We build power-factor correction cabinets for 400 V, 50 Hz plants with heavy harmonics.
Each 20 kvar capacitor step needs a three-phase detuning reactor, open and dry, wired in series with its 525 V capacitor.

1. Volume and cost: 6,000 a year, at a works cost of no more than 110 euros each, tested.
2. Tuning: with its capacitor, every phase resonates between 131 and 136 Hz, and stays there up to 30 A.
3. Duty: 22 A continuously in 40 °C air, with short spells at 30 A. Neighbouring reactors stand 50 mm away. Insulation is class F or better, for ten years' service.
4. Loss: no more than 115 W at 22 A, with the windings hot.
5. Overheating: the reactor must by itself open our 230 V, 1 A contactor circuit before its insulation suffers, and close it again after cooling. Control wires are up to 2.5 mm².
6. Insulation: 3 kV for one minute from windings to frame. Bare power terminals keep at least 10 mm from the frame and from other phases.
7. Size and mass: within 270 mm wide, 175 mm deep and 225 mm high. No more than 15 kg, so that one fitter can place it.
8. Mounting: upright on a horizontal steel plate, with four M8 screws on 200 mm (width) by 100 mm (depth) centres. Our holes can be 5 mm out from front to back. We earth the frame with an M6 screw.
9. Power connections: six, reached from the front, for cable lugs on M8 screws.
10. Handling: it is lifted by its top, with jolts up to twice its weight.
11. Maker: a medium-sized transformer and choke works with presses, sheet-metal shop, saws, machining, welding, winding and varnishing. Outside suppliers offer moulding, casting, extrusion, plating, cut insulation and catalogue parts.

The designer's answer:

## What the tuning asks of each coil

The capacitor's reactance is 525²/20,000 = 13.8 ohm a phase. Tuning near 134 Hz takes 14 % of that: 1.93 ohm, or 6.14 mH. The band of 131 to 136 Hz allows about 5.9 to 6.4 mH. On 400 V the step draws 231/(13.78 − 1.93) = 19.5 A, so 22 A leaves room for overvoltage and harmonics. Each coil then sees only 42 V, but its insulation to the frame must suit 525 V and the 3 kV test.

## One core for three phases

Three separate single-phase reactors would be easy to trim one by one. But each needs a return path for its flux. With a 71 mm coil and 40 mm of return limbs beside it, each is 111 mm wide, and three take 333 mm against the 270 allowed. Turned front to back they could fit, but their steel weighs about 15 kg against 11 kg for one common core, which breaks the 15 kg limit. In a three-limb core the three fluxes cancel in the yokes and no return limb is needed. The limbs stand 80 mm apart.

The limbs are 40 x 51 mm. With 84 turns, the peak flux at 22 A is 6.14 mH x 31.1 A / 84 = 2.27 mWb. That is 1.11 T over the full section, or about 1.17 T in the steel between its coatings. At 30 A it is 1.6 T, still below saturation. The yokes have the same section.

I build the core from straight bars of grain-oriented sheet, 0.35 mm thick. E-shaped sheets need fewer pieces, but their grain would run across the flux in either the limbs or the yoke, and a one-piece limb cannot hold several gaps.

## Four thin gaps instead of one

Each limb needs 3.25 mm of gap. The plain formula gives 5.6 mH, and flux bulging round the gaps adds about a tenth. A single 3.25 mm gap would push its bulge out by about its own width, and the first turn is only 2.5 mm from the limb's side. So each limb has three 36.1 mm blocks and four gaps, none over 0.9 mm.

Glass-epoxy plates of 0.8 mm, in the class F grade, fill the lower three. The fourth is a loose trim plate, 0.6 mm nominal and stocked from 0.3 to 0.9 mm. One 0.1 mm step moves the inductance by about 2.7 %, well inside the 7.5 % band. All three plates change together, because one rigid yoke closes all three limbs.

The gap faces pull together with B²A/2μ₀, about 1 kN peak in a limb and 1.5 kN on the whole yoke at 22 A, and nearly twice that at 30 A. The plates act as stops; epoxy and baked varnish are there to keep them from chattering.

## Aluminium, because of the price

Copper of equal resistance needs about 0.6 of the section, yet weighs twice as much as aluminium and costs several times more per kilogram. The 110 euro ceiling decides for aluminium, since the space is there.

The wire is flat, 5.6 x 2.36 mm, or 12.7 mm² and 1.74 A/mm². Five layers build up 13 mm and leave 9 mm between coils for air, 8 mm at their taped lower ends. About 20 m of wire has 45 mOhm cold. At 120 °C the three coils lose 3 x 22² x 0.063 = 91 W.

Wire 4.75 mm wide would lose 109 W, or 125 W with core and stray flux, 10 W over the limit. The added width makes the coils 15 mm taller, which the height allows. Thicker wire would lengthen the turns and push the limbs apart.

## Keeping 525 V off the core

Each coil sits on a moulded bobbin of glass-filled PPS. Glass-filled nylon is cheaper but would not last ten years at class F heat. Aramid liners, 0.76 mm thick, lie between the bobbin flanges and the yokes in the windows. Two glass-fibre wedges a limb take up the moulding's play.

The leads are the winding's own wire, so there is no joint inside the coil. Tinned copper lugs with 8.4 mm holes are pressed and brazed on. All six stand forward of the coils, their bare palms more than 30 mm from the frame and 67 mm from the next phase.

## A frame that ties the yokes but not the flux

Four 2 mm galvanised angle rails clamp the yokes with four M8 bolts. The lower rails turn outwards as feet, because the 100 mm screw centres lie outside the core. Their 10 x 22 mm slots let an M8 screw move 7 mm each way from front to back.

Glued gaps alone should not carry a lifted reactor. Six stainless straps, 1 mm thick, run inside the bobbins from yoke to yoke. Twice the weight is 292 N; over the four bolted straps, each 27.5 mm² at its holes, that is 2.7 MPa, against a yield point near 200. Their upper holes are slots, so the load enters there by the friction of the clamped rails. Plain steel straps would bridge the gaps magnetically.

Glass-fibre tubes keep the bolts off the sheets. An insulating washer on one bolt of each yoke stops the bolts and rails from forming a closed turn.

## Dropping the step when hot

A bought bimetal switch lies at the top of the second layer of the middle coil, where I expect the most heat. It opens at 140 °C, below class F's 155 °C, and closes again after cooling. It is rated 250 V, 2 A. Its leads run to a two-pole terminal block on the front top rail.

## Making 6,000 a year

- Yoke and limb sheets, 12,000 packs and 54,000 blocks, are punched. They are plain rectangles, with holes only in the yokes.
- Rails are blanked, pierced and bent. Front and rear share a blank; extra punches add the front ones' holes. Inside bends are one thickness.
- Straps are pierced and cropped from strip of their own width.
- The 18,000 bobbins repay an injection mould. It asks for 0.6° of draft, and the wedges use the same taper.
- Wedges are sawn from tapered pultruded strip, bolt tubes from stock tube.
- Lugs, sleeves, fasteners, switch and terminal block are bought.

## Assembly around one measurement

1. Wind the coils, laying in the switch, and braze on the lugs.
2. Bolt the bottom yoke between straps and foot rails.
3. Bond the three limbs side by side in one jig to one height, and stand them on the yoke.
4. Add lower liners, coils and wedges, then upper liners, trim plates and top yoke, all dry.
5. Press the yoke down, measure the inductance and change the trim plates if needed. The straps' upper holes are slotted for this.
6. Fit the top rails and bolts, then varnish and bake the whole.
7. Shrink on the coloured sleeves, fit the terminal block, and test.

## Check against the brief

1. Cost: not costed. Aluminium wire, plain punched bars and shared rail blanks serve it. The wide wire, tall limbs and silicone sleeves add to it.
2. Tuning: 133.6 Hz at the nominal 6.14 mH and rated capacitance. Capacitors may be 5 % under or 10 % over that, which alone can leave the band, so the buyer must be asked for a closer tolerance. The spread between phases, and the hold up to 30 A, are to be tested.
3. Duty: I estimate 95 °C in the windings at 22 A, to be tested in 40 °C air with neighbours 50 mm away. Class F insulation lasts about 20,000 hours at 155 °C and twice that for each 10 °C less, so ten years allow about 130 °C. A lasting 30 A could still take them to the class F limit, so the switch must drop the step first. The lead sleeves are of silicone rubber, rated 180 °C; the cheaper 150 °C kind would fall just short of class F.
4. Loss: not yet shown. The sum of 91 + 17 = 108 W is only 7 W under the limit. The loss is still to be measured, because the 17 W for core and stray flux are only an estimate, which must first be worked out.
5. Overheating contact: missed for the outer coils. Rating and wire size are met, with 2 A contacts and 4 mm² clamps, and the trip is to be tested, but the switch senses only the middle coil. If that phase's fuse blows, harmonics can overheat the outer coils unnoticed, so each of these needs a like switch in series with the first, at the cost of two switches and more control wiring. How their leads run past the power leads, what holds them and where the series joints lie must still be worked out.
6. Insulation: terminal distances met, over 30 mm. The 3 kV test is to be done.
7. Size and mass: size met, at 240 x 157 x 217 mm over lugs and terminal block. The mass is not yet sure: it is about 14.9 kg before varnish, which may use up the last 0.1 kg. Before release, weight must come off: foot rails of 1.5 mm sheet would save about 0.14 kg, if strong enough. The first varnished reactors are to be weighed.
8. Mounting: met, with 7 mm of adjustment each way and a 6.5 mm earth hole.
9. Power connections: met, six M8 lugs at the front, but the support of their cables is open.
10. Lifting: the straps have ample strength; the grip of the clamped joints is to be tested. The top rails' flanges, each lifted by a 6 mm hole, must still be worked out in bending.

Other weak spots remain. At 1.7 times rated current the steel reaches about 2 T and the inductance is already falling. If a capacitor shorts, up to about 2 kA may flow until the fuses clear it. Whether coils and leads bear that is to be calculated from the buyer's fuse data. The soft aluminium leads bend by hand, so the cabinet must support its own cables. The buyer has yet to say whether it can; if not, the lugs need an insulated rest on the frame.

The model that follows does not yet have the two outer switches named under point 5. They must be added and the weight under point 7 brought down before its release, and the cost worked out for the first time.

design.py (build123d, millimetres) builds the pieces and their assembly, and ends with product, the parts list, where each made piece names the folder of its shop programs. Its other words: bodies: what moves as one, the first standing still; joins: how the copies of a body hold; order: each copy with the way it comes from, and how far; stands: false if it is held, hung or bolted down; mounted: what a wall, door or bench holds; part_of: the larger machine; yearly: how many are made in a year; spec: the ratings, loads, sizes and flows of such a product; harnesses: wires and cables with their ends, holds and runs, cut to length.

FILE: design.py
"""Three-phase detuning reactor: 14 %, 6.14 mH, 22 A, aluminium windings on a gapped core."""

from math import cos, pi, radians, sin, tan

from build123d import *


# Rating: 14 % of the reactance of a 20 kvar, 525 V capacitor. The step is for a 400 V network, where the reactor lifts that capacitor to 465 V.
# It draws 19.5 A there; the rated 22 A include 10 % overvoltage and the usual harmonics. The insulation is for 525 V, class F.
VOLTS, AMPS, HZ, HENRY = 525, 22, 50, 6.14e-3
COIL_VOLTS = round(2 * pi * HZ * HENRY * AMPS, 1)

# Core: the gaps of a limb add up to 3.25, which gives the inductance with 1.17 T at 22 A
LIMB_W, LIMB_PITCH, STACK = 40, 80, 51
YOKE_L, YOKE_H, YOKE_LIFT = 2 * LIMB_PITCH + LIMB_W, 40, 3
LAMINATION = 0.35
BLOCKS, BLOCK_H = 3, 36.1  # blocks in a limb
GAP_T, BOND = 0.8, 0.05  # the gap plate under each block, and each film of epoxy
TRIM_T, TRIM_STOCK = 0.6, (0.3, 0.4, 0.5, 0.6, 0.7, 0.8, 0.9)  # the loose plate on top of a limb; each step changes the inductance by 2.7 %
BLOCK_PITCH = BLOCK_H + GAP_T + 2 * BOND
LIMB_H = BLOCKS * BLOCK_PITCH - BOND
WINDOW_Z, WINDOW_H = YOKE_LIFT + YOKE_H, LIMB_H + TRIM_T
BOLT_Z = (WINDOW_Z - YOKE_H / 2, WINDOW_Z + WINDOW_H + YOKE_H / 2)
TUBE_D, TUBE_WALL, TUBE_L = 10, 0.8, STACK + 4.5  # insulation round the bolts; it ends inside the rails, clear of the washers
BOLT_HOLE = TUBE_D + 0.5  # in yokes, straps and rails
STRAP_W, STRAP_T, STRAP_END = 38, 1, 18
STRAP_SLOT = BOLT_HOLE + 2  # lets the top yoke be pressed down on the gaps
LINER_W, LINER_D, LINER_T = LIMB_PITCH - LIMB_W - 0.5, STACK + 5, 0.76  # between flanges and yoke in each window, for 9 of creepage

# Rails
RAIL_L, RAIL_H, RAIL_T, BEND_R = 240, 39, 2, 2
RAIL_Y = STACK / 2 + STRAP_T
TOP_Z = BOLT_Z[1] + BOLT_Z[0]
FOOT_REACH, FOOT_CORNER = 40, 10
TOP_REACH, TOP_CORNER = 19.5, 8
MOUNT_X, MOUNT_Y, SLOT_W, SLOT_L = 200, 100, 10, 22  # slots for M8 screws into the mounting plate
LIFT_X, LIFT_Y, LIFT_D = 90, 39, 6
PILOT_D, PEG_HOLE = 2.4, 2.7  # for the terminal block's tapping screw and its peg
EARTH_X, EARTH_Z, EARTH_D = 108, 19, 6.5  # for the installer's M6 earth screw; the left bolts and the straps bond the rest of the frame to this rail
MARK_X, MARK_Z, MARK_D, MARK_T = -112, 27, 8, 0.2

# Fasteners: ISO 4017 M8, ISO 4032, ISO 7089, DIN 127 B, ISO 7049 ST2.9
BOLT_D, HEX_AF, HEAD_H = 8, 13, 5.3
BOLT_L, NUT_H = 75, 6.8
WASHER_D, WASHER_BORE, WASHER_T = 16, 8.4, 1.6
INSULATOR_D, INSULATOR_T = 20, 1.5  # at the rear of the right bolts, so that bolts and rails close no turn through a yoke
LOCK_D, LOCK_BORE, LOCK_T = 14.8, 8.2, 2
SCREW_D, SCREW_L, SCREW_HEAD_D, SCREW_HEAD_H = 2.9, 19, 5.5, 2.4

# Winding: flat wire in five layers; a helix takes one turn's room more than it has turns
WIRE_W, WIRE_T, WIRE_R = 5.6, 2.36, 0.8  # bare; this width keeps the loss under 115 W
LAYERS, LAYER_TURNS = 5, 17
TURN_PITCH, LAYER_T = 5.85, 2.6  # the wire is 5.75 x 2.51 over its enamel, and each layer lies on 0.05 of aramid paper
TURNS = LAYERS * LAYER_TURNS - 1  # the first layer gives one turn's room to the edgewise bend of its start
WRAP_T, WRAP_H = 0.5, 7  # tape round the last turn
COIL_H = (LAYER_TURNS + 1) * TURN_PITCH
BUILD = LAYERS * LAYER_T

# Bobbin
DRAFT = 0.6
SLOPE = tan(radians(DRAFT))
BORE_PLAY, BORE_R = 0.8, 2  # over limb and straps at the bore's waist
FORMER_W, FORMER_D, FORMER_R, SIDE_CROWN, FACE_CROWN = 45, 60, 4.5, 0.4, 1.5  # crowned, so that the wire lies tight
FACE_R = ((FORMER_W / 2 - SIDE_CROWN) ** 2 + FACE_CROWN ** 2) / (2 * FACE_CROWN)
FLANGE_W, FLANGE_D, FLANGE_T, FLANGE_R = 76, 88, 2.2, 8
LEAD_SLOT_W, LEAD_SLOT_PITCH, FINGER_R = 7.5, 16.5, 3.5
NOTCH_W, NOTCH_Y = 6.9, FORMER_D / 2 + 0.1  # takes the middle slot down to the first layer
COLLAR_H, COLLAR_T, COLLAR_FOOT, COLLAR_TOP = 3, 1.8, 68, 50
RIB_T, RIB_L, CORNER_RIB_X = 1.6, 11, 23.5
RIB_X = (-CORNER_RIB_X, -LEAD_SLOT_PITCH / 2, LEAD_SLOT_PITCH / 2, CORNER_RIB_X)
ROOT_R = 0.6  # between tube and flange
WEDGE_W, WEDGE_L, CHANNEL_T = 16, 70, 1  # a wedge and its channel, which is CHANNEL_T deep at its foot, both taper by DRAFT
BOBBIN_H = COIL_H + 2 * FLANGE_T
COIL_Z = WINDOW_Z + LINER_T + BOBBIN_H / 2
COIL_D = FORMER_D + 2 * BUILD

# Leads, with tube lugs of 16 mm2 for M8 studs; the soft wire bends by hand, so the cabinet's cables need their own support
LEAD_BEND_R, LEAD_TAIL, START_INSET, FINISH_INSET = 4, 8, BUILD - LAYER_T / 2, 1.8
START_DROOP, FINISH_DROOP, FINISH_X, FINISH_Z = 3, 8, 2, -49.2
LUG_HOLE, LUG_W, LUG_T, LUG_NOSE, LUG_CROWN = 8.4, 12.5, 2, 8, 1.2
BARREL_D, BARREL_L = 7.8, 9  # its bore is 5.8
CRIMP_W, CRIMP_T, CRIMP_L, BRAZE_GAP = 8.5, 4.6, 6.5, 0.05  # the barrel, pressed flat round the wire
BARREL_AT, PALM_AT, HOLE_AT = 17, 31, 40  # from the coil's face
SLEEVE_T, SLEEVE_ROOT_T, SLEEVE_ROOT_L, SLEEVE_AT, SLEEVE_END = 0.7, 2.4, 4, 2.2, 30
START = Location((0, -COIL_D / 2, BOBBIN_H / 2), (START_DROOP, 0, 0))  # palm flat
FINISH = Location((FINISH_X, -COIL_D / 2, FINISH_Z), (FINISH_DROOP, -90, 0))  # palm on edge

# Thermal switch and its terminal block
SWITCH_L, SWITCH_T, SWITCH_H, SWITCH_PLAY = 13, 2.3, 4.8, 0.1
OUTLET_X, OUTLET_L, OUTLET_H = -4, 5, 1.5  # the sealed end where its leads leave, under a flange slot
SWITCH_ANGLE = -4  # along the wire at the top of the second layer, the hottest
SWITCH = Pos(0, FACE_R - FORMER_D / 2) * Rot(0, 0, SWITCH_ANGLE) * Pos(0, -FACE_R - 1.5 * LAYER_T, COIL_H / 2)
TB_Y, TB_W, TB_D, TB_BODY_H, TB_H, TB_PITCH = 37, 21, 20, 13.5, 19, 11
TB_WIRE_Z, TB_MOUTH_W, TB_MOUTH_H, TB_TOWER_D, TB_SCREW_Y, TB_SEAT = 7, 5, 7, 7, 5, 12
TB_INSERT_L, TB_BORE, TB_SCREW_D, TB_HEAD_D, TB_HEAD_Z = 15, 3.4, 3, 4.8, 13
PEG_X, PEG_D = 8, 2.5  # keeps the block from turning on its one screw
FERRULE_D, FERRULE_L = 1.3, 6
FERRULE_Z = TB_WIRE_Z - (TB_BORE - FERRULE_D) / 2
TB_TIP_Z = FERRULE_Z + FERRULE_D / 2

ON_FLOOR = (Align.CENTER, Align.CENTER, Align.MIN)
HANGING = (Align.CENTER, Align.CENTER, Align.MAX)


def make_yoke():
    """A stack of sheets, drawn solid; they lie square to y, as in the limb blocks."""
    # The sheets are interlocked, and the front one is bare under the left strap, which earths the yoke once
    with BuildPart() as yoke:
        with BuildSketch(Plane.XZ):
            Rectangle(YOKE_L, YOKE_H)
            with GridLocations(2 * LIMB_PITCH, 0, 2, 1):
                Circle(BOLT_HOLE / 2, mode=Mode.SUBTRACT)
        extrude(amount=STACK / 2, both=True)
    return yoke.part


def make_limb_block():
    with BuildPart() as block:
        Box(LIMB_W, STACK, BLOCK_H, align=ON_FLOOR)
    return block.part


def make_gap_plate():
    with BuildPart() as plate:
        Box(LIMB_W, STACK, GAP_T, align=ON_FLOOR)
    return plate.part


def make_trim_plate():
    with BuildPart() as plate:
        Box(LIMB_W, STACK, TRIM_T, align=ON_FLOOR)
    return plate.part


def make_window_liner():
    with BuildPart() as liner:
        Box(LINER_W, LINER_D, LINER_T, align=ON_FLOOR)
    return liner.part


def wedge_section():
    tip, head = (CHANNEL_T + (BOBBIN_H + run) / 2 * SLOPE for run in (-WEDGE_L, WEDGE_L))
    return [(-WEDGE_L / 2, 0), (WEDGE_L / 2, 0), (WEDGE_L / 2, head), (-WEDGE_L / 2, tip)]


def make_wedge():
    """Driven down between strap and bobbin until it is tight along its whole length."""
    with BuildPart() as wedge:
        with BuildSketch(Plane.YZ):
            Polygon(*wedge_section(), align=None)
        extrude(amount=WEDGE_W / 2, both=True)
    return wedge.part


def make_bolt_tube():
    with BuildPart() as tube:
        Cylinder(TUBE_D / 2, TUBE_L)
        Hole(TUBE_D / 2 - TUBE_WALL)
    return tube.part


def make_tie_strap():
    """Ties the yokes together; non-magnetic, since it bridges the gaps."""
    span = BOLT_Z[1] - BOLT_Z[0]
    with BuildPart() as strap:
        with BuildSketch():
            with Locations((0, span / 2)):
                Rectangle(STRAP_W, span + 2 * STRAP_END)
            Circle(BOLT_HOLE / 2, mode=Mode.SUBTRACT)
            with Locations((0, span)):
                SlotOverall(STRAP_SLOT, BOLT_HOLE, rotation=90, mode=Mode.SUBTRACT)
        extrude(amount=STRAP_T)
    return strap.part


def angle_rail(reach, corner):
    """An angle with its web's back on y = 0 and its flange's outer face on z = 0."""
    with BuildPart() as rail:
        with BuildSketch(Plane.YZ) as section:
            Polygon((0, 0), (0, RAIL_H), (-RAIL_T, RAIL_H), (-RAIL_T, RAIL_T), (-reach, RAIL_T), (-reach, 0), align=None)
            fillet(section.vertices().sort_by_distance((-RAIL_T, RAIL_T))[0], BEND_R)
            fillet(section.vertices().sort_by_distance((0, 0))[0], BEND_R + RAIL_T)
        extrude(amount=RAIL_L / 2, both=True)
        fillet(rail.edges().filter_by(Axis.Z).group_by(Axis.Y)[0], corner)
        with Locations(Plane.XZ * Pos(0, BOLT_Z[0])), GridLocations(2 * LIMB_PITCH, 0, 2, 1):
            Hole(BOLT_HOLE / 2)
    return rail.part


def make_rear_foot_rail():
    with BuildPart() as rail:
        add(angle_rail(FOOT_REACH, FOOT_CORNER))
        with BuildSketch():
            with Locations((0, RAIL_Y - MOUNT_Y / 2)), GridLocations(MOUNT_X, 0, 2, 1):
                SlotOverall(SLOT_L, SLOT_W, rotation=90)
        extrude(amount=RAIL_T, mode=Mode.SUBTRACT)
    return rail.part


def make_front_foot_rail():
    with BuildPart() as rail:
        add(make_rear_foot_rail())
        with Locations(Plane.XZ * Pos(EARTH_X, EARTH_Z)):
            Hole(EARTH_D / 2)
    return rail.part


def make_rear_top_rail():
    with BuildPart() as rail:
        add(angle_rail(TOP_REACH, TOP_CORNER))
        with Locations((-LIFT_X, RAIL_Y - LIFT_Y)):
            Hole(LIFT_D / 2)
    return rail.part


def make_front_top_rail():
    with BuildPart() as rail:
        add(make_rear_top_rail())
        with Locations((0, RAIL_Y - TB_Y)):
            Hole(PILOT_D / 2)
        with Locations((-PEG_X, RAIL_Y - TB_Y)):
            Hole(PEG_HOLE / 2)
    return rail.part


def former_outline(grow=0):
    """The outside of the bobbin's tube, or of the layers that build up on it by grow."""
    x, y = FORMER_W / 2 - SIDE_CROWN, FORMER_D / 2 - FACE_CROWN
    with BuildSketch() as outline:
        with BuildLine():
            for s in (1, -1):
                SagittaArc((s * x, s * y), (s * x, -s * y), SIDE_CROWN)
                SagittaArc((-s * x, s * y), (s * x, s * y), FACE_CROWN)
        make_face()
        fillet(outline.vertices(), FORMER_R)
        if grow:
            offset(amount=grow)
    return outline.sketch


def bobbin_bore():
    """The upper half of the bore, which widens from its waist."""
    with BuildPart() as bore:
        with BuildSketch():
            RectangleRounded(LIMB_W + BORE_PLAY, 2 * RAIL_Y + BORE_PLAY, BORE_R)
        extrude(amount=BOBBIN_H / 2, taper=-DRAFT)
    return bore.part


def wedge_channels():
    """Both channels, as one taper from the bobbin's foot up through its collars."""
    with BuildPart() as channels:
        with BuildSketch(Plane.XY.offset(-BOBBIN_H / 2)):
            Rectangle(WEDGE_W + BORE_PLAY, 2 * (RAIL_Y + CHANNEL_T))
        extrude(amount=BOBBIN_H + COLLAR_H, taper=-DRAFT)
    return channels.part


def make_bobbin():
    inner, outer = COIL_H / 2, BOBBIN_H / 2
    slot_l = (FLANGE_D - FORMER_D) / 2 - 2 * ROOT_R
    with BuildPart() as bobbin:
        with BuildSketch(Plane.XY.offset(inner)) as flange:
            Trapezoid(FLANGE_W, FLANGE_D / 2, 90 - DRAFT, align=(Align.CENTER, Align.MIN))
            fillet(flange.vertices().group_by(Axis.Y)[-1], FLANGE_R)
            mirror(about=Plane.XZ)
            with Locations(Rot(0, 0, 0), Rot(0, 0, 180)), Locations((0, (slot_l - FLANGE_D) / 2)):
                with GridLocations(LEAD_SLOT_PITCH, 0, 3, 1):  # lead slots
                    Trapezoid(LEAD_SLOT_W + 2 * slot_l * SLOPE, slot_l, 90 - DRAFT, mode=Mode.SUBTRACT)
            fillet([v for v in flange.vertices() if abs(v.Y) > FLANGE_D / 2 - 0.01 and abs(v.X) < CORNER_RIB_X], FINGER_R)
        extrude(amount=FLANGE_T)
        with BuildSketch(Plane.YZ):  # draft on the flange's inner face
            Polygon((0, inner), (FLANGE_D, inner + FLANGE_D * SLOPE), (FLANGE_D, 0), (-FLANGE_D, 0), (-FLANGE_D, inner + FLANGE_D * SLOPE), align=None)
        extrude(amount=FLANGE_W, both=True, mode=Mode.SUBTRACT)
        with BuildSketch():
            add(former_outline())
        extrude(amount=outer)
        fillet([e for e in bobbin.edges(Select.NEW) if e.center().Z < outer - 1], ROOT_R)
        with BuildSketch(Plane.XZ.offset(FORMER_D / 2), Plane.XZ.offset(COLLAR_T - FORMER_D / 2)):  # collars
            Polygon((-COLLAR_FOOT / 2, outer), (COLLAR_FOOT / 2, outer), (COLLAR_TOP / 2, outer + COLLAR_H), (-COLLAR_TOP / 2, outer + COLLAR_H), align=None)
        extrude(amount=-COLLAR_T)
        with BuildSketch(*[Plane.YZ.offset(x) for x in RIB_X]):  # a rib on each finger
            Polygon((FORMER_D / 2, outer), (FORMER_D / 2 + RIB_L, outer), (FORMER_D / 2, outer + COLLAR_H), align=None)
            mirror(about=Plane.YZ)
        extrude(amount=RIB_T / 2, both=True)
        add(bobbin_bore(), mode=Mode.SUBTRACT)
        mirror(about=Plane.XY)
        add(wedge_channels(), mode=Mode.SUBTRACT)
        with Locations((0, -NOTCH_Y, outer)):
            Box(NOTCH_W, 2 * ROOT_R, 2 * FLANGE_T, align=(Align.CENTER, Align.MAX, Align.MAX), mode=Mode.SUBTRACT)
    return bobbin.part


def lead(inset, lean=0):
    """The wire's end: it leaves its layer, inset behind the coil's face, and runs along -y into the lug."""
    with BuildPart() as end:
        with BuildLine(Plane.YZ):
            tail = (inset - LEAD_TAIL * sin(radians(lean)), -LEAD_TAIL * cos(radians(lean)))
            FilletPolyline((-BARREL_AT - BARREL_L, 0), (inset, 0), tail, radius=LEAD_BEND_R)
        with BuildSketch(Plane.XZ.offset(BARREL_AT + BARREL_L)):
            RectangleRounded(WIRE_W, WIRE_T, WIRE_R)
        sweep()
    return end.part


def make_winding():
    """It starts at the top of the innermost layer and finishes at the foot of the outermost."""
    with BuildPart() as turn:
        with BuildSketch():
            add(former_outline(BUILD))
        extrude(amount=WIRE_W / 2, both=True)
        fillet(turn.edges().filter_by(Plane.XY), WIRE_R)
    with BuildPart() as winding:
        with BuildSketch(Plane.XY.offset(-COIL_H / 2)):
            add(former_outline(BUILD - LAYER_T))
        extrude(amount=TURN_PITCH)
        with BuildSketch(Plane.XY.offset(COIL_H / 2)):
            add(former_outline(BUILD - WIRE_R - 0.2))
        extrude(amount=TURN_PITCH - COIL_H)
        with Locations(*[(0, 0, COIL_H / 2 - (n + 0.5) * TURN_PITCH) for n in range(LAYER_TURNS)]):
            add(turn.part)  # the outer layer's helix as level turns
        with BuildSketch():
            add(former_outline())
        extrude(amount=COIL_H, both=True, mode=Mode.SUBTRACT)
        fillet(winding.edges(Select.NEW).filter_by(Plane.XY), WIRE_R)
        add(START * lead(START_INSET, START_DROOP))
        add(FINISH * lead(FINISH_INSET))
    return winding.part


def make_middle_winding():
    with BuildPart() as winding:
        add(make_winding())
        with Locations(SWITCH):  # the room that a layer's helix leaves takes the thermal switch
            Box(SWITCH_L + SWITCH_PLAY, SWITCH_T + SWITCH_PLAY, SWITCH_H, align=HANGING, mode=Mode.SUBTRACT)
    return winding.part


def make_end_packing():
    """Paper tape that fills the outer layer beside its last turn, and is then wrapped over that turn to bind its end."""
    with BuildPart() as packing:
        with BuildSketch():
            add(former_outline(BUILD))
            add(former_outline(BUILD - LAYER_T), mode=Mode.SUBTRACT)
            with Locations((FINISH_X + LEAD_TAIL / 2, -COIL_D / 2)):  # the turn's end lies here
                Rectangle(LEAD_TAIL + 2 * WIRE_T, BUILD, mode=Mode.SUBTRACT)
        extrude(amount=TURN_PITCH)
        with BuildSketch():
            add(former_outline(BUILD + WRAP_T))
            add(former_outline(BUILD), mode=Mode.SUBTRACT)
        extrude(amount=WRAP_H)
        add(Pos(0, 0, COIL_H / 2) * FINISH * lead(FINISH_INSET), mode=Mode.SUBTRACT)
    return packing.part


def lug_shank(grow=0, root=()):
    """From the crimp over the barrel's round end to the palm, thicker by grow; root: further sections toward the coil."""
    crimp = [(at, CRIMP_W, CRIMP_T) for at in (BARREL_AT, BARREL_AT + CRIMP_L)]
    with BuildPart() as shank:
        for at, wide, thick in [*root, *crimp, (BARREL_AT + BARREL_L, BARREL_D, BARREL_D)]:
            with BuildSketch(Plane.XZ.offset(at)):
                RectangleRounded(wide + 2 * grow, thick + 2 * grow, thick / 2 - 0.05 + grow)
        with BuildSketch(Plane.XZ.offset(PALM_AT)):
            with Locations((0, (LUG_T - BARREL_D) / 2)):
                RectangleRounded(LUG_W + 2 * grow, LUG_T + 2 * grow, 0.4 + grow)
        loft(ruled=True)
    return shank.part


def make_lug():
    """As pressed on the bared wire, before the braze fills the gap."""
    with BuildPart() as lug:
        add(lug_shank())
        with BuildSketch(Plane.XY.offset(-BARREL_D / 2)) as palm:
            x, y = LUG_W / 2, LUG_CROWN - HOLE_AT - LUG_NOSE
            with BuildLine():
                Polyline((-x, y), (-x, -PALM_AT), (x, -PALM_AT), (x, y))
                SagittaArc((x, y), (-x, y), LUG_CROWN)
            make_face()
            fillet(palm.vertices().group_by(Axis.Y)[0], 1)
            with Locations((0, -HOLE_AT)):
                Circle(LUG_HOLE / 2, mode=Mode.SUBTRACT)
        extrude(amount=LUG_T)
        with BuildSketch(Plane.XZ.offset(BARREL_AT)):  # the bore is drawn flat to its end
            RectangleRounded(WIRE_W + 2 * BRAZE_GAP, WIRE_T + 2 * BRAZE_GAP, WIRE_R + BRAZE_GAP)
        extrude(amount=BARREL_L, mode=Mode.SUBTRACT)
    return lug.part


def make_sleeve():
    """Heat-shrink tube, as shrunk over lead and barrel."""
    bed = 2 * (SLEEVE_ROOT_T - SLEEVE_T)
    with BuildPart() as sleeve:
        add(lug_shank(SLEEVE_T, [(at, WIRE_W + bed, WIRE_T + bed) for at in (SLEEVE_AT, SLEEVE_AT + SLEEVE_ROOT_L)]))
        split(bisect_by=Plane.XZ.offset(SLEEVE_END), keep=Keep.BOTTOM)
        add(lug_shank(), mode=Mode.SUBTRACT)
        with BuildSketch(Plane.XZ):
            RectangleRounded(WIRE_W, WIRE_T, WIRE_R)
        extrude(amount=BARREL_AT, mode=Mode.SUBTRACT)
    return sleeve.part


def make_thermal_switch():
    with BuildPart() as switch:
        with BuildSketch():
            RectangleRounded(SWITCH_L, SWITCH_T, 0.8)
        extrude(amount=-SWITCH_H)
        with BuildSketch():
            with Locations((OUTLET_X, 0)):
                RectangleRounded(OUTLET_L, SWITCH_T, 0.8)
        extrude(amount=OUTLET_H)
    return switch.part


def make_terminal_housing():
    with BuildPart() as housing:
        with BuildSketch() as plan:
            Rectangle(TB_W, TB_D)
            with GridLocations(0, TB_D, 1, 2):  # creepage grooves between the poles
                Rectangle(2, 5, mode=Mode.SUBTRACT)
            fillet(plan.vertices(), 0.5)
        extrude(amount=TB_BODY_H)
        with GridLocations(TB_PITCH, 2 * TB_SCREW_Y, 2, 2):
            Cylinder(TB_TOWER_D / 2, TB_H, align=ON_FLOOR)
        with Locations((0, 0, TB_WIRE_Z)):
            with GridLocations(TB_PITCH, 0, 2, 1):
                Box(TB_MOUTH_W, TB_D, TB_MOUTH_H, mode=Mode.SUBTRACT)
            with GridLocations(TB_PITCH, 2 * TB_SCREW_Y, 2, 2):
                Cylinder(TB_HEAD_D / 2 + 0.1, TB_H, align=ON_FLOOR, mode=Mode.SUBTRACT)
        with Locations((0, 0, TB_BODY_H)):
            CounterBoreHole(SCREW_D / 2 + 0.15, SCREW_HEAD_D / 2 + 0.2, TB_BODY_H - TB_SEAT)
        with Locations((PEG_X, 0)):
            Cylinder(PEG_D / 2, RAIL_T, align=HANGING)
    return housing.part


def make_terminal_inserts():
    with BuildPart() as inserts:
        with Locations((0, 0, TB_WIRE_Z)), GridLocations(TB_PITCH, 0, 2, 1):
            Box(TB_MOUTH_W, TB_INSERT_L, TB_MOUTH_H)
            Cylinder(TB_BORE / 2, TB_INSERT_L, rotation=(90, 0, 0), mode=Mode.SUBTRACT)
            with GridLocations(0, 2 * TB_SCREW_Y, 1, 2):
                Cylinder(TB_SCREW_D / 2, TB_MOUTH_H, align=ON_FLOOR, mode=Mode.SUBTRACT)
    return inserts.part


def make_terminal_screws():
    with BuildPart() as screws:
        with Locations((0, 0, TB_HEAD_Z)), GridLocations(TB_PITCH, 2 * TB_SCREW_Y, 2, 2):
            Cylinder(TB_SCREW_D / 2, TB_HEAD_Z - TB_TIP_Z, align=HANGING)
            Cylinder(TB_HEAD_D / 2, 2, align=ON_FLOOR)
            with Locations((0, 0, 2)):
                Box(TB_HEAD_D, 0.8, 2, mode=Mode.SUBTRACT)
    return screws.part


def make_ferrule():
    with BuildPart() as ferrule:
        Cylinder(FERRULE_D / 2, FERRULE_L, align=HANGING)  # drawn solid with the strands in it
    return ferrule.part


def make_block_screw():
    with BuildPart() as screw:
        Cylinder(SCREW_HEAD_D / 2, SCREW_HEAD_H, align=ON_FLOOR)
        fillet(screw.edges().sort_by(Axis.Z)[-1], 1.2)
        Cylinder(SCREW_D / 2, SCREW_L, align=HANGING)
        chamfer(screw.edges().sort_by(Axis.Z)[0], 1)
        with Locations((0, 0, SCREW_HEAD_H)):  # cross recess
            Box(2.8, 0.7, 2.8, mode=Mode.SUBTRACT)
            Box(0.7, 2.8, 2.8, mode=Mode.SUBTRACT)
    return screw.part


def hexagon(height):
    """A hexagon of an M8 head or nut, with its corners chamfered."""
    with BuildPart() as body:
        Cylinder(0.58 * HEX_AF, height, align=ON_FLOOR)
        chamfer(body.edges().filter_by(GeomType.CIRCLE), 0.9)
        with BuildSketch():
            RegularPolygon(HEX_AF / 2, 6, major_radius=False)
        extrude(amount=height, mode=Mode.INTERSECT)
    return body.part


def make_bolt():
    with BuildPart() as bolt:
        add(hexagon(HEAD_H))
        Cylinder(BOLT_D / 2, BOLT_L, align=HANGING)
        chamfer(bolt.edges().sort_by(Axis.Z)[0], 0.6)
        with Locations((0, 0, HEAD_H)):  # indented head
            Cylinder(BOLT_D / 2 + 0.5, 0.3, align=HANGING, mode=Mode.SUBTRACT)
    return bolt.part


def make_nut():
    with BuildPart() as nut:
        add(hexagon(NUT_H))
        Hole(BOLT_D / 2)
    return nut.part


def make_washer():
    with BuildPart() as washer:
        Cylinder(WASHER_D / 2, WASHER_T, align=ON_FLOOR)
        Hole(WASHER_BORE / 2)
    return washer.part


def make_insulating_washer():
    with BuildPart() as washer:
        Cylinder(INSULATOR_D / 2, INSULATOR_T, align=ON_FLOOR)
        Hole(WASHER_BORE / 2)
    return washer.part


def make_spring_washer():
    with BuildPart() as washer:
        Cylinder(LOCK_D / 2, LOCK_T, align=ON_FLOOR)
        Hole(LOCK_BORE / 2)
        with Locations(Location((LOCK_D / 2, 0, LOCK_T / 2), (30, 0, 0))):  # the split
            Box(LOCK_D / 2, 0.5, 4 * LOCK_T, mode=Mode.SUBTRACT)
    return washer.part


def make_earth_label():
    with BuildPart() as label:
        Cylinder(MARK_D / 2, MARK_T, align=ON_FLOOR)
    return label.part


LIMB_X = (-LIMB_PITCH, 0, LIMB_PITCH)
FACE_Y = RAIL_Y + RAIL_T
FRONT, REAR = Rot(90, 0, 0), Rot(0, 0, 180) * Rot(90, 0, 0)
COILS = [Pos(x, 0, COIL_Z) for x in LIMB_X]
BOLTS = [Pos(x, 0, z) for z in BOLT_Z for x in LIMB_X[::2]]
FRONT_SEATS = [at * FRONT * Pos(0, 0, FACE_Y) for at in BOLTS]
REAR_SEATS = [at * REAR * Pos(0, 0, FACE_Y + lift) for at, lift in zip(BOLTS, (0, INSULATOR_T) * 2)]
TERMINAL = Pos(0, -TB_Y, TOP_Z)
CLAMPS = [TERMINAL * Pos(x, -TB_INSERT_L / 2, FERRULE_Z) for x in (-TB_PITCH / 2, TB_PITCH / 2)]

if __name__ == "__main__":
    yoke, block, gap_plate, strap, wedge, tube = make_yoke(), make_limb_block(), make_gap_plate(), make_tie_strap(), make_wedge(), make_bolt_tube()
    bobbin, winding, packing, lug, sleeve = make_bobbin(), make_winding(), make_end_packing(), make_lug(), make_sleeve()
    bolt, nut, washer, spring_washer = make_bolt(), make_nut(), make_washer(), make_spring_washer()
    trim_plate, liner, insulator = make_trim_plate(), make_window_liner(), make_insulating_washer()
    assembly = Compound(children=[
        Pos(0, -RAIL_Y, 0) * make_front_foot_rail(),  # Front foot rail-1
        Pos(0, RAIL_Y, 0) * Rot(0, 0, 180) * make_rear_foot_rail(),  # Rear foot rail-1
        Pos(0, -RAIL_Y, TOP_Z) * Rot(0, 180, 0) * make_front_top_rail(),  # Front top rail-1
        Pos(0, RAIL_Y, TOP_Z) * Rot(180, 0, 0) * make_rear_top_rail(),  # Rear top rail-1
        *[Pos(0, 0, z) * yoke for z in BOLT_Z],  # Yoke
        *[Pos(x, 0, WINDOW_Z + GAP_T + BOND + n * BLOCK_PITCH) * block for x in LIMB_X for n in range(BLOCKS)],  # Limb block
        *[Pos(x, 0, WINDOW_Z + n * BLOCK_PITCH) * gap_plate for x in LIMB_X for n in range(BLOCKS)],  # Gap plate
        *[Pos(x, 0, WINDOW_Z + LIMB_H) * trim_plate for x in LIMB_X],  # Trim plate
        *[Pos(x, 0, z) * liner for z in (WINDOW_Z, COIL_Z + BOBBIN_H / 2) for x in (-LIMB_PITCH / 2, LIMB_PITCH / 2)],  # Window liner
        *[Pos(x, 0, BOLT_Z[0]) * side * Pos(0, 0, STACK / 2) * strap for side in (FRONT, REAR) for x in LIMB_X],  # Tie strap
        *[coil * side * Pos(0, 0, RAIL_Y) * wedge for side in (FRONT, REAR) for coil in COILS],  # Wedge
        *[coil * bobbin for coil in COILS],  # Bobbin
        *[coil * winding for coil in COILS[::2]],  # Outer winding
        COILS[1] * make_middle_winding(),  # Middle winding-1
        *[coil * Pos(0, 0, -COIL_H / 2) * packing for coil in COILS],  # End packing
        *[coil * end * lug for coil in COILS for end in (START, FINISH)],  # Lug
        *[COILS[0] * end * sleeve for end in (START, FINISH)],  # Yellow sleeve
        *[COILS[1] * end * sleeve for end in (START, FINISH)],  # Green sleeve
        *[COILS[2] * end * sleeve for end in (START, FINISH)],  # Red sleeve
        *[at * FRONT * tube for at in BOLTS],  # Bolt tube
        *[at * REAR * Pos(0, 0, FACE_Y) * insulator for at in BOLTS[1::2]],  # Insulating washer
        *[seat * washer for seat in FRONT_SEATS + REAR_SEATS],  # Washer
        *[seat * Pos(0, 0, WASHER_T) * spring_washer for seat in FRONT_SEATS],  # Spring washer
        *[seat * Pos(0, 0, WASHER_T + LOCK_T) * bolt for seat in FRONT_SEATS],  # Bolt
        *[seat * Pos(0, 0, WASHER_T) * nut for seat in REAR_SEATS],  # Nut
        COILS[1] * SWITCH * make_thermal_switch(),  # Thermal switch-1
        TERMINAL * make_terminal_housing(),  # Terminal housing-1
        TERMINAL * make_terminal_inserts(),  # Terminal inserts-1
        TERMINAL * make_terminal_screws(),  # Terminal screws-1
        TERMINAL * Pos(0, 0, TB_SEAT) * make_block_screw(),  # Block screw-1
        *[at * FRONT * make_ferrule() for at in CLAMPS],  # Ferrule
        Pos(MARK_X, -FACE_Y, MARK_Z) * FRONT * make_earth_label(),  # Earth label-1
    ])


def put(way, travel, *copies):
    return {"put": list(copies), "from": way, "travel": travel}


def copies(piece, *numbers):
    return [f"{piece}-{n}" for n in numbers]


UP, FORE, AFT = [0, 0, 1], [0, -1, 0], [0, 1, 0]
WINDINGS = ("Outer winding-1", "Middle winding-1", "Outer winding-2")
SLEEVES = ("Yellow sleeve", "Green sleeve", "Red sleeve")
LEAD_WAYS = [list(Plane(end).y_dir * -1) for end in (START, FINISH)]
TERMINAL_BLOCK = "terminal strip, 2 poles, 4 mm2, 450 V, 20 A, with locating peg"
RAIL = {"material": "galvanised steel DX51D", "finish": "zinc steel"}
CORE = {"material": "grain-oriented electrical steel", "finish": "#77737a varnish"}
WIRE = {"material": "aluminium winding", "finish": "#2e1c20 varnish"}
LAMINATE = {"material": "G10 laminate", "finish": "#d6d2a8 plastic"}  # ordered as G11 (EP GC 203), the class F grade of this laminate


def clamp_threads(male, top):
    spots = GridLocations(TB_PITCH, 2 * TB_SCREW_Y, 2, 2).locations
    return [{"male": male, "d": TB_SCREW_D, "pitch": 0.5, "from": list(p.position + (0, 0, TB_TIP_Z if male else TB_WIRE_Z + TB_BORE / 2)), "to": list(p.position + (0, 0, top))} for p in spots]


def coil_steps(n):
    return [
        {"put": [f"Bobbin-{n + 1}"]},
        *([put(FORE, 15, "Thermal switch-1")] if n == 1 else []),  # laid in as the second layer is wound
        {"put": [WINDINGS[n]], "in_place": "wound"},
        {"put": [f"End packing-{n + 1}"], "in_place": "wound"},
        *[put(way, 25, f"Lug-{2 * n + k}") for k, way in enumerate(LEAD_WAYS, 1)],
    ]


def bolt_steps(a, b):
    return [
        put(FORE, 10, *copies("Washer", a, b)),
        put(FORE, 10, *copies("Spring washer", a, b)),
        put(FORE, BOLT_L + 5, *copies("Bolt", a, b)),
        put(AFT, 30, f"Insulating washer-{b // 2}"),
        put(AFT, 30, *copies("Washer", a + 4, b + 4)),
        put(AFT, 30, *copies("Nut", a, b)),
    ]


def limb(n):
    return [f"{piece}-{n * BLOCKS + k + 1}" for k in range(BLOCKS) for piece in ("Gap plate", "Limb block")]


def limb_steps(n):
    return [{"put": limb(n)[:1]}, *[put(UP, 10, copy) for copy in limb(n)[1:]]]


def groups(name, steps):
    return [step for n in range(3) for step in ({"group": f"{name} {n + 1}", "steps": steps(n)}, put(UP, 170, f"@{name} {n + 1}"))]


def phase_joins(n):
    # Glue is heat-resistant epoxy within a limb; elsewhere it is the varnish that is baked in once the inductance is set
    column = ["Yoke-1", *limb(n), f"Trim plate-{n + 1}", "Yoke-2"]
    return [
        *[[a, b, "glue"] for a, b in zip(column, column[1:])],
        *[[f"Tie strap-{k}", y, "glue"] for k in (n + 1, n + 4) for y in copies("Yoke", 1, 2) if n == 1],  # no bolt: the rails pinch them
        *[[f"Wedge-{k}", other, "glue"] for k in (n + 1, n + 4) for other in (f"Tie strap-{k}", f"Bobbin-{n + 1}")],
        *[[f"Window liner-{k}", f"Bobbin-{n + 1}", "glue"] for k in ((1, 3), (1, 2, 3, 4), (2, 4))[n]],
        [WINDINGS[n], f"Bobbin-{n + 1}", "glue"],
        [f"End packing-{n + 1}", WINDINGS[n], "glue"],
        *[[f"Lug-{2 * n + k}", WINDINGS[n], "solder"] for k in (1, 2)],  # brazed by torch with flux-cored zinc-aluminium filler, a heat clamp on the lead
        *[[f"{SLEEVES[n]}-{k}", f"Lug-{2 * n + k}", "press"] for k in (1, 2)],  # shrunk on by heat
    ]


# The thermal switch's leads: in a glass braid through the flange slot, then apart, up to the two clamps.
SWITCH_LEADS = {
    "name": "Switch leads",
    "ends": {
        "switch": {"on": "Thermal switch-1", "by": "lead", "at": list((COILS[1] * SWITCH * Pos(OUTLET_X, 0, OUTLET_H)).position), "out": UP, "row": [1, 0, 0], "pitch": 2},
        **{f"clamp{n}": {"on": "Terminal inserts-1", "drawn": f"Ferrule-{n}", "by": "screw", "at": list(at.position), "out": FORE} for n, at in enumerate(CLAMPS, 1)},
    },
    "holds": {"fork": {"at": [-6, -48, 160.3], "along": [0.7, -0.65, 0.3]}},
    "runs": [
        {"via": ["switch", 22, [-15, -37, 158.8], "fork"], "cover": "braid", "dressed": True},
        ["fork", 54, [-5, -57, 171.3], [-5, -59, 189.3], "clamp1"],
        ["fork", 63, [5, -59, 171.3], [5, -62, 189.3], "clamp2"],
    ],
    "wires": [[f"TRIP{n}", f"switch.{n}", f"clamp{n}.1", "AWG20 black silicone 600 V", 2] for n in (1, 2)],
}

product = {
    "name": "Three-phase detuning reactor",
    "yearly": 6000,
    "pieces": {
        "Front foot rail": {"folder": "front_foot_rail", **RAIL},
        "Rear foot rail": {"folder": "rear_foot_rail", **RAIL},
        "Front top rail": {"folder": "front_top_rail", **RAIL},
        "Rear top rail": {"folder": "rear_top_rail", **RAIL},
        "Yoke": {"folder": "yoke", **CORE},
        "Limb block": {"folder": "limb_block", **CORE},
        "Gap plate": {"folder": "gap_plate", **LAMINATE},
        "Trim plate": {"folder": "trim_plate", **LAMINATE},
        "Window liner": {"folder": "window_liner", "material": "aramid paper", "finish": "#cfc59a plastic"},
        "Wedge": {"folder": "wedge", "material": "pultruded GRP", "finish": LAMINATE["finish"]},
        "Bolt tube": {"folder": "bolt_tube", "material": "filament-wound GRP", "finish": LAMINATE["finish"]},
        "Tie strap": {"folder": "tie_strap", "material": "stainless steel 304", "finish": "stainless steel"},
        "Bobbin": {"folder": "bobbin", "material": "PPS-GF40", "finish": "#dedbbf plastic"},  # bears class F heat and the varnish oven
        "Outer winding": {"folder": "outer_winding", **WIRE},
        "Middle winding": {"folder": "middle_winding", **WIRE},
        "End packing": {"folder": "end_packing", "material": "insulation winding", "finish": "#dfbe88 plastic"},
        "Earth label": {"folder": "earth_label", "material": "polyester film", "finish": "#ecdf4a plastic"},
        "Lug": {"bought": "tube lug 16 mm2, M8, tinned", "material": "copper, tinned", "finish": "tin", "grams": 5.5},
        **{name: {"bought": f"heat-shrink sleeve 10/6, silicone rubber, {name.split()[0].lower()}, 600 V, 180 C", "material": "silicone rubber", "finish": f"{colour} plastic", "grams": 0.5}
           for name, colour in zip(SLEEVES, ("#ecdc55", "#2a9470", "#c8362e"))},
        "Bolt": {"bought": f"ISO4017 M{BOLT_D}x{BOLT_L}", "finish": "zinc steel"},
        "Nut": {"bought": f"ISO4032 M{BOLT_D}", "finish": "zinc steel"},
        "Washer": {"bought": f"ISO7089 M{BOLT_D}", "finish": "zinc steel"},
        "Insulating washer": {"bought": f"insulating washer M8, {WASHER_BORE} x {INSULATOR_D} x {INSULATOR_T}, glass-epoxy G11", **LAMINATE, "grams": 0.7},
        "Spring washer": {"bought": "spring lock washer M8, DIN 127 B, 8.1 x 14.8 x 2", "material": "zinc steel", "finish": "zinc steel", "grams": 1.9},
        "Block screw": {"bought": f"TAPPING {SCREW_D}x{SCREW_L}", "finish": "zinc steel"},
        "Thermal switch": {"bought": "bimetal thermal switch 140 C, opens when hot, 250 V 2 A, case insulated to 3 kV, with two leads", "material": "PBT-GF30", "finish": "black plastic", "grams": 0.4},
        "Ferrule": {"bought": "bare wire-end ferrule 0.5 mm2 x 6, DIN 46228-1", "material": "copper, tinned", "finish": "tin", "grams": 0.05},
        "Terminal housing": {"bought": TERMINAL_BLOCK, "material": "PA6", "finish": "#f58a2a plastic", "grams": 5},
        "Terminal inserts": {"bought": TERMINAL_BLOCK, "material": "brass", "finish": "nickel", "grams": 6, "threads": clamp_threads(False, TB_WIRE_Z + TB_MOUTH_H / 2)},
        "Terminal screws": {"bought": TERMINAL_BLOCK, "material": "zinc steel", "finish": "zinc steel", "grams": 2, "threads": clamp_threads(True, TB_HEAD_Z)},
    },
    "bodies": {"frame": []},
    "joins": [
        *[join for n in range(3) for join in phase_joins(n)],
        ["Thermal switch-1", "Middle winding-1", "glue"],  # baked varnish
        ["Earth label-1", "Front foot rail-1", "glue"],  # its own adhesive
    ],
    "harnesses": [SWITCH_LEADS],
    "order": [
        {"put": ["Yoke-1"]},
        put(FORE, TUBE_L + 5, *copies("Bolt tube", 1, 2)),
        put(FORE, 10, *copies("Tie strap", 1, 2, 3)),
        put(AFT, 10, *copies("Tie strap", 4, 5, 6)),
        put(FORE, 10, "Front foot rail-1"),
        put(AFT, 10, "Rear foot rail-1"),
        *bolt_steps(1, 2),
        # The three limbs of a set are bonded side by side in one jig, square and pressed to one height, so that their gaps are equal
        *groups("limb", limb_steps),
        put(UP, 150, *copies("Window liner", 1, 2)),
        *groups("coil", coil_steps),
        put(UP, 150, *copies("Wedge", 1, 2, 3, 4, 5, 6)),
        put(UP, 50, *copies("Window liner", 3, 4)),
        put(UP, 50, *copies("Trim plate", 1, 2, 3)),
        put(UP, 50, "Yoke-2"),
        # The yoke lies dry under a press while the inductance is measured; it is lifted to change all three trim plates for another thickness
        put(FORE, TUBE_L + 5, *copies("Bolt tube", 3, 4)),
        put(FORE, 10, "Front top rail-1"),
        put(AFT, 10, "Rear top rail-1"),
        *bolt_steps(3, 4),
        # Core and coils are now impregnated and baked as one, with lug palms and earth point masked; the pieces list that coat singly
        *[put(way, 55, *[f"{name}-{k}" for name in SLEEVES]) for k, way in enumerate(LEAD_WAYS, 1)],
        put(UP, 20, "Terminal housing-1", "Terminal inserts-1", "Terminal screws-1"),
        put(UP, 35, "Block screw-1"),
        put(FORE, 12, *copies("Ferrule", 1, 2)),
        put(FORE, 10, "Earth label-1"),
    ],
    "stands": False,
    "mounted": ["Front foot rail-1", "Rear foot rail-1"],
    "part_of": "power factor correction cabinet",
    "spec": {
        "volts": VOLTS, "amps": AMPS, "hz": HZ, "cooling": "AN", "grams": 14600,  # counts the windings about 250 g too light, and no varnish
        "watts_lost": 108,  # at 22 A: 91 in the windings at 120 C, the rest in the core and by the gaps' stray flux
        "ip": 0,  # open: windings and lugs are live, and the cabinet keeps fingers away
        "ka": 2,  # through the saturated coil if the capacitor shorts, until the step's fuses clear it
        "size": [RAIL_L, None, TOP_Z + TB_H],
        "mates": [*[[f"Lug-{n}", "lug M8"] for n in range(1, 7)], *[[f"{side} foot rail-1", f"holes {MOUNT_X}"] for side in ("Front", "Rear")]],  # the feet's holes are slots
        "loads": [
            {"on": "Yoke-2", "newtons": 1500, "way": [0, 0, -1]},  # the pull across the gaps
            *[{"on": f"{side} top rail-1", "newtons": 145, "way": UP} for side in ("Front", "Rear")],  # lifted, with a jolt
        ],
    },
}
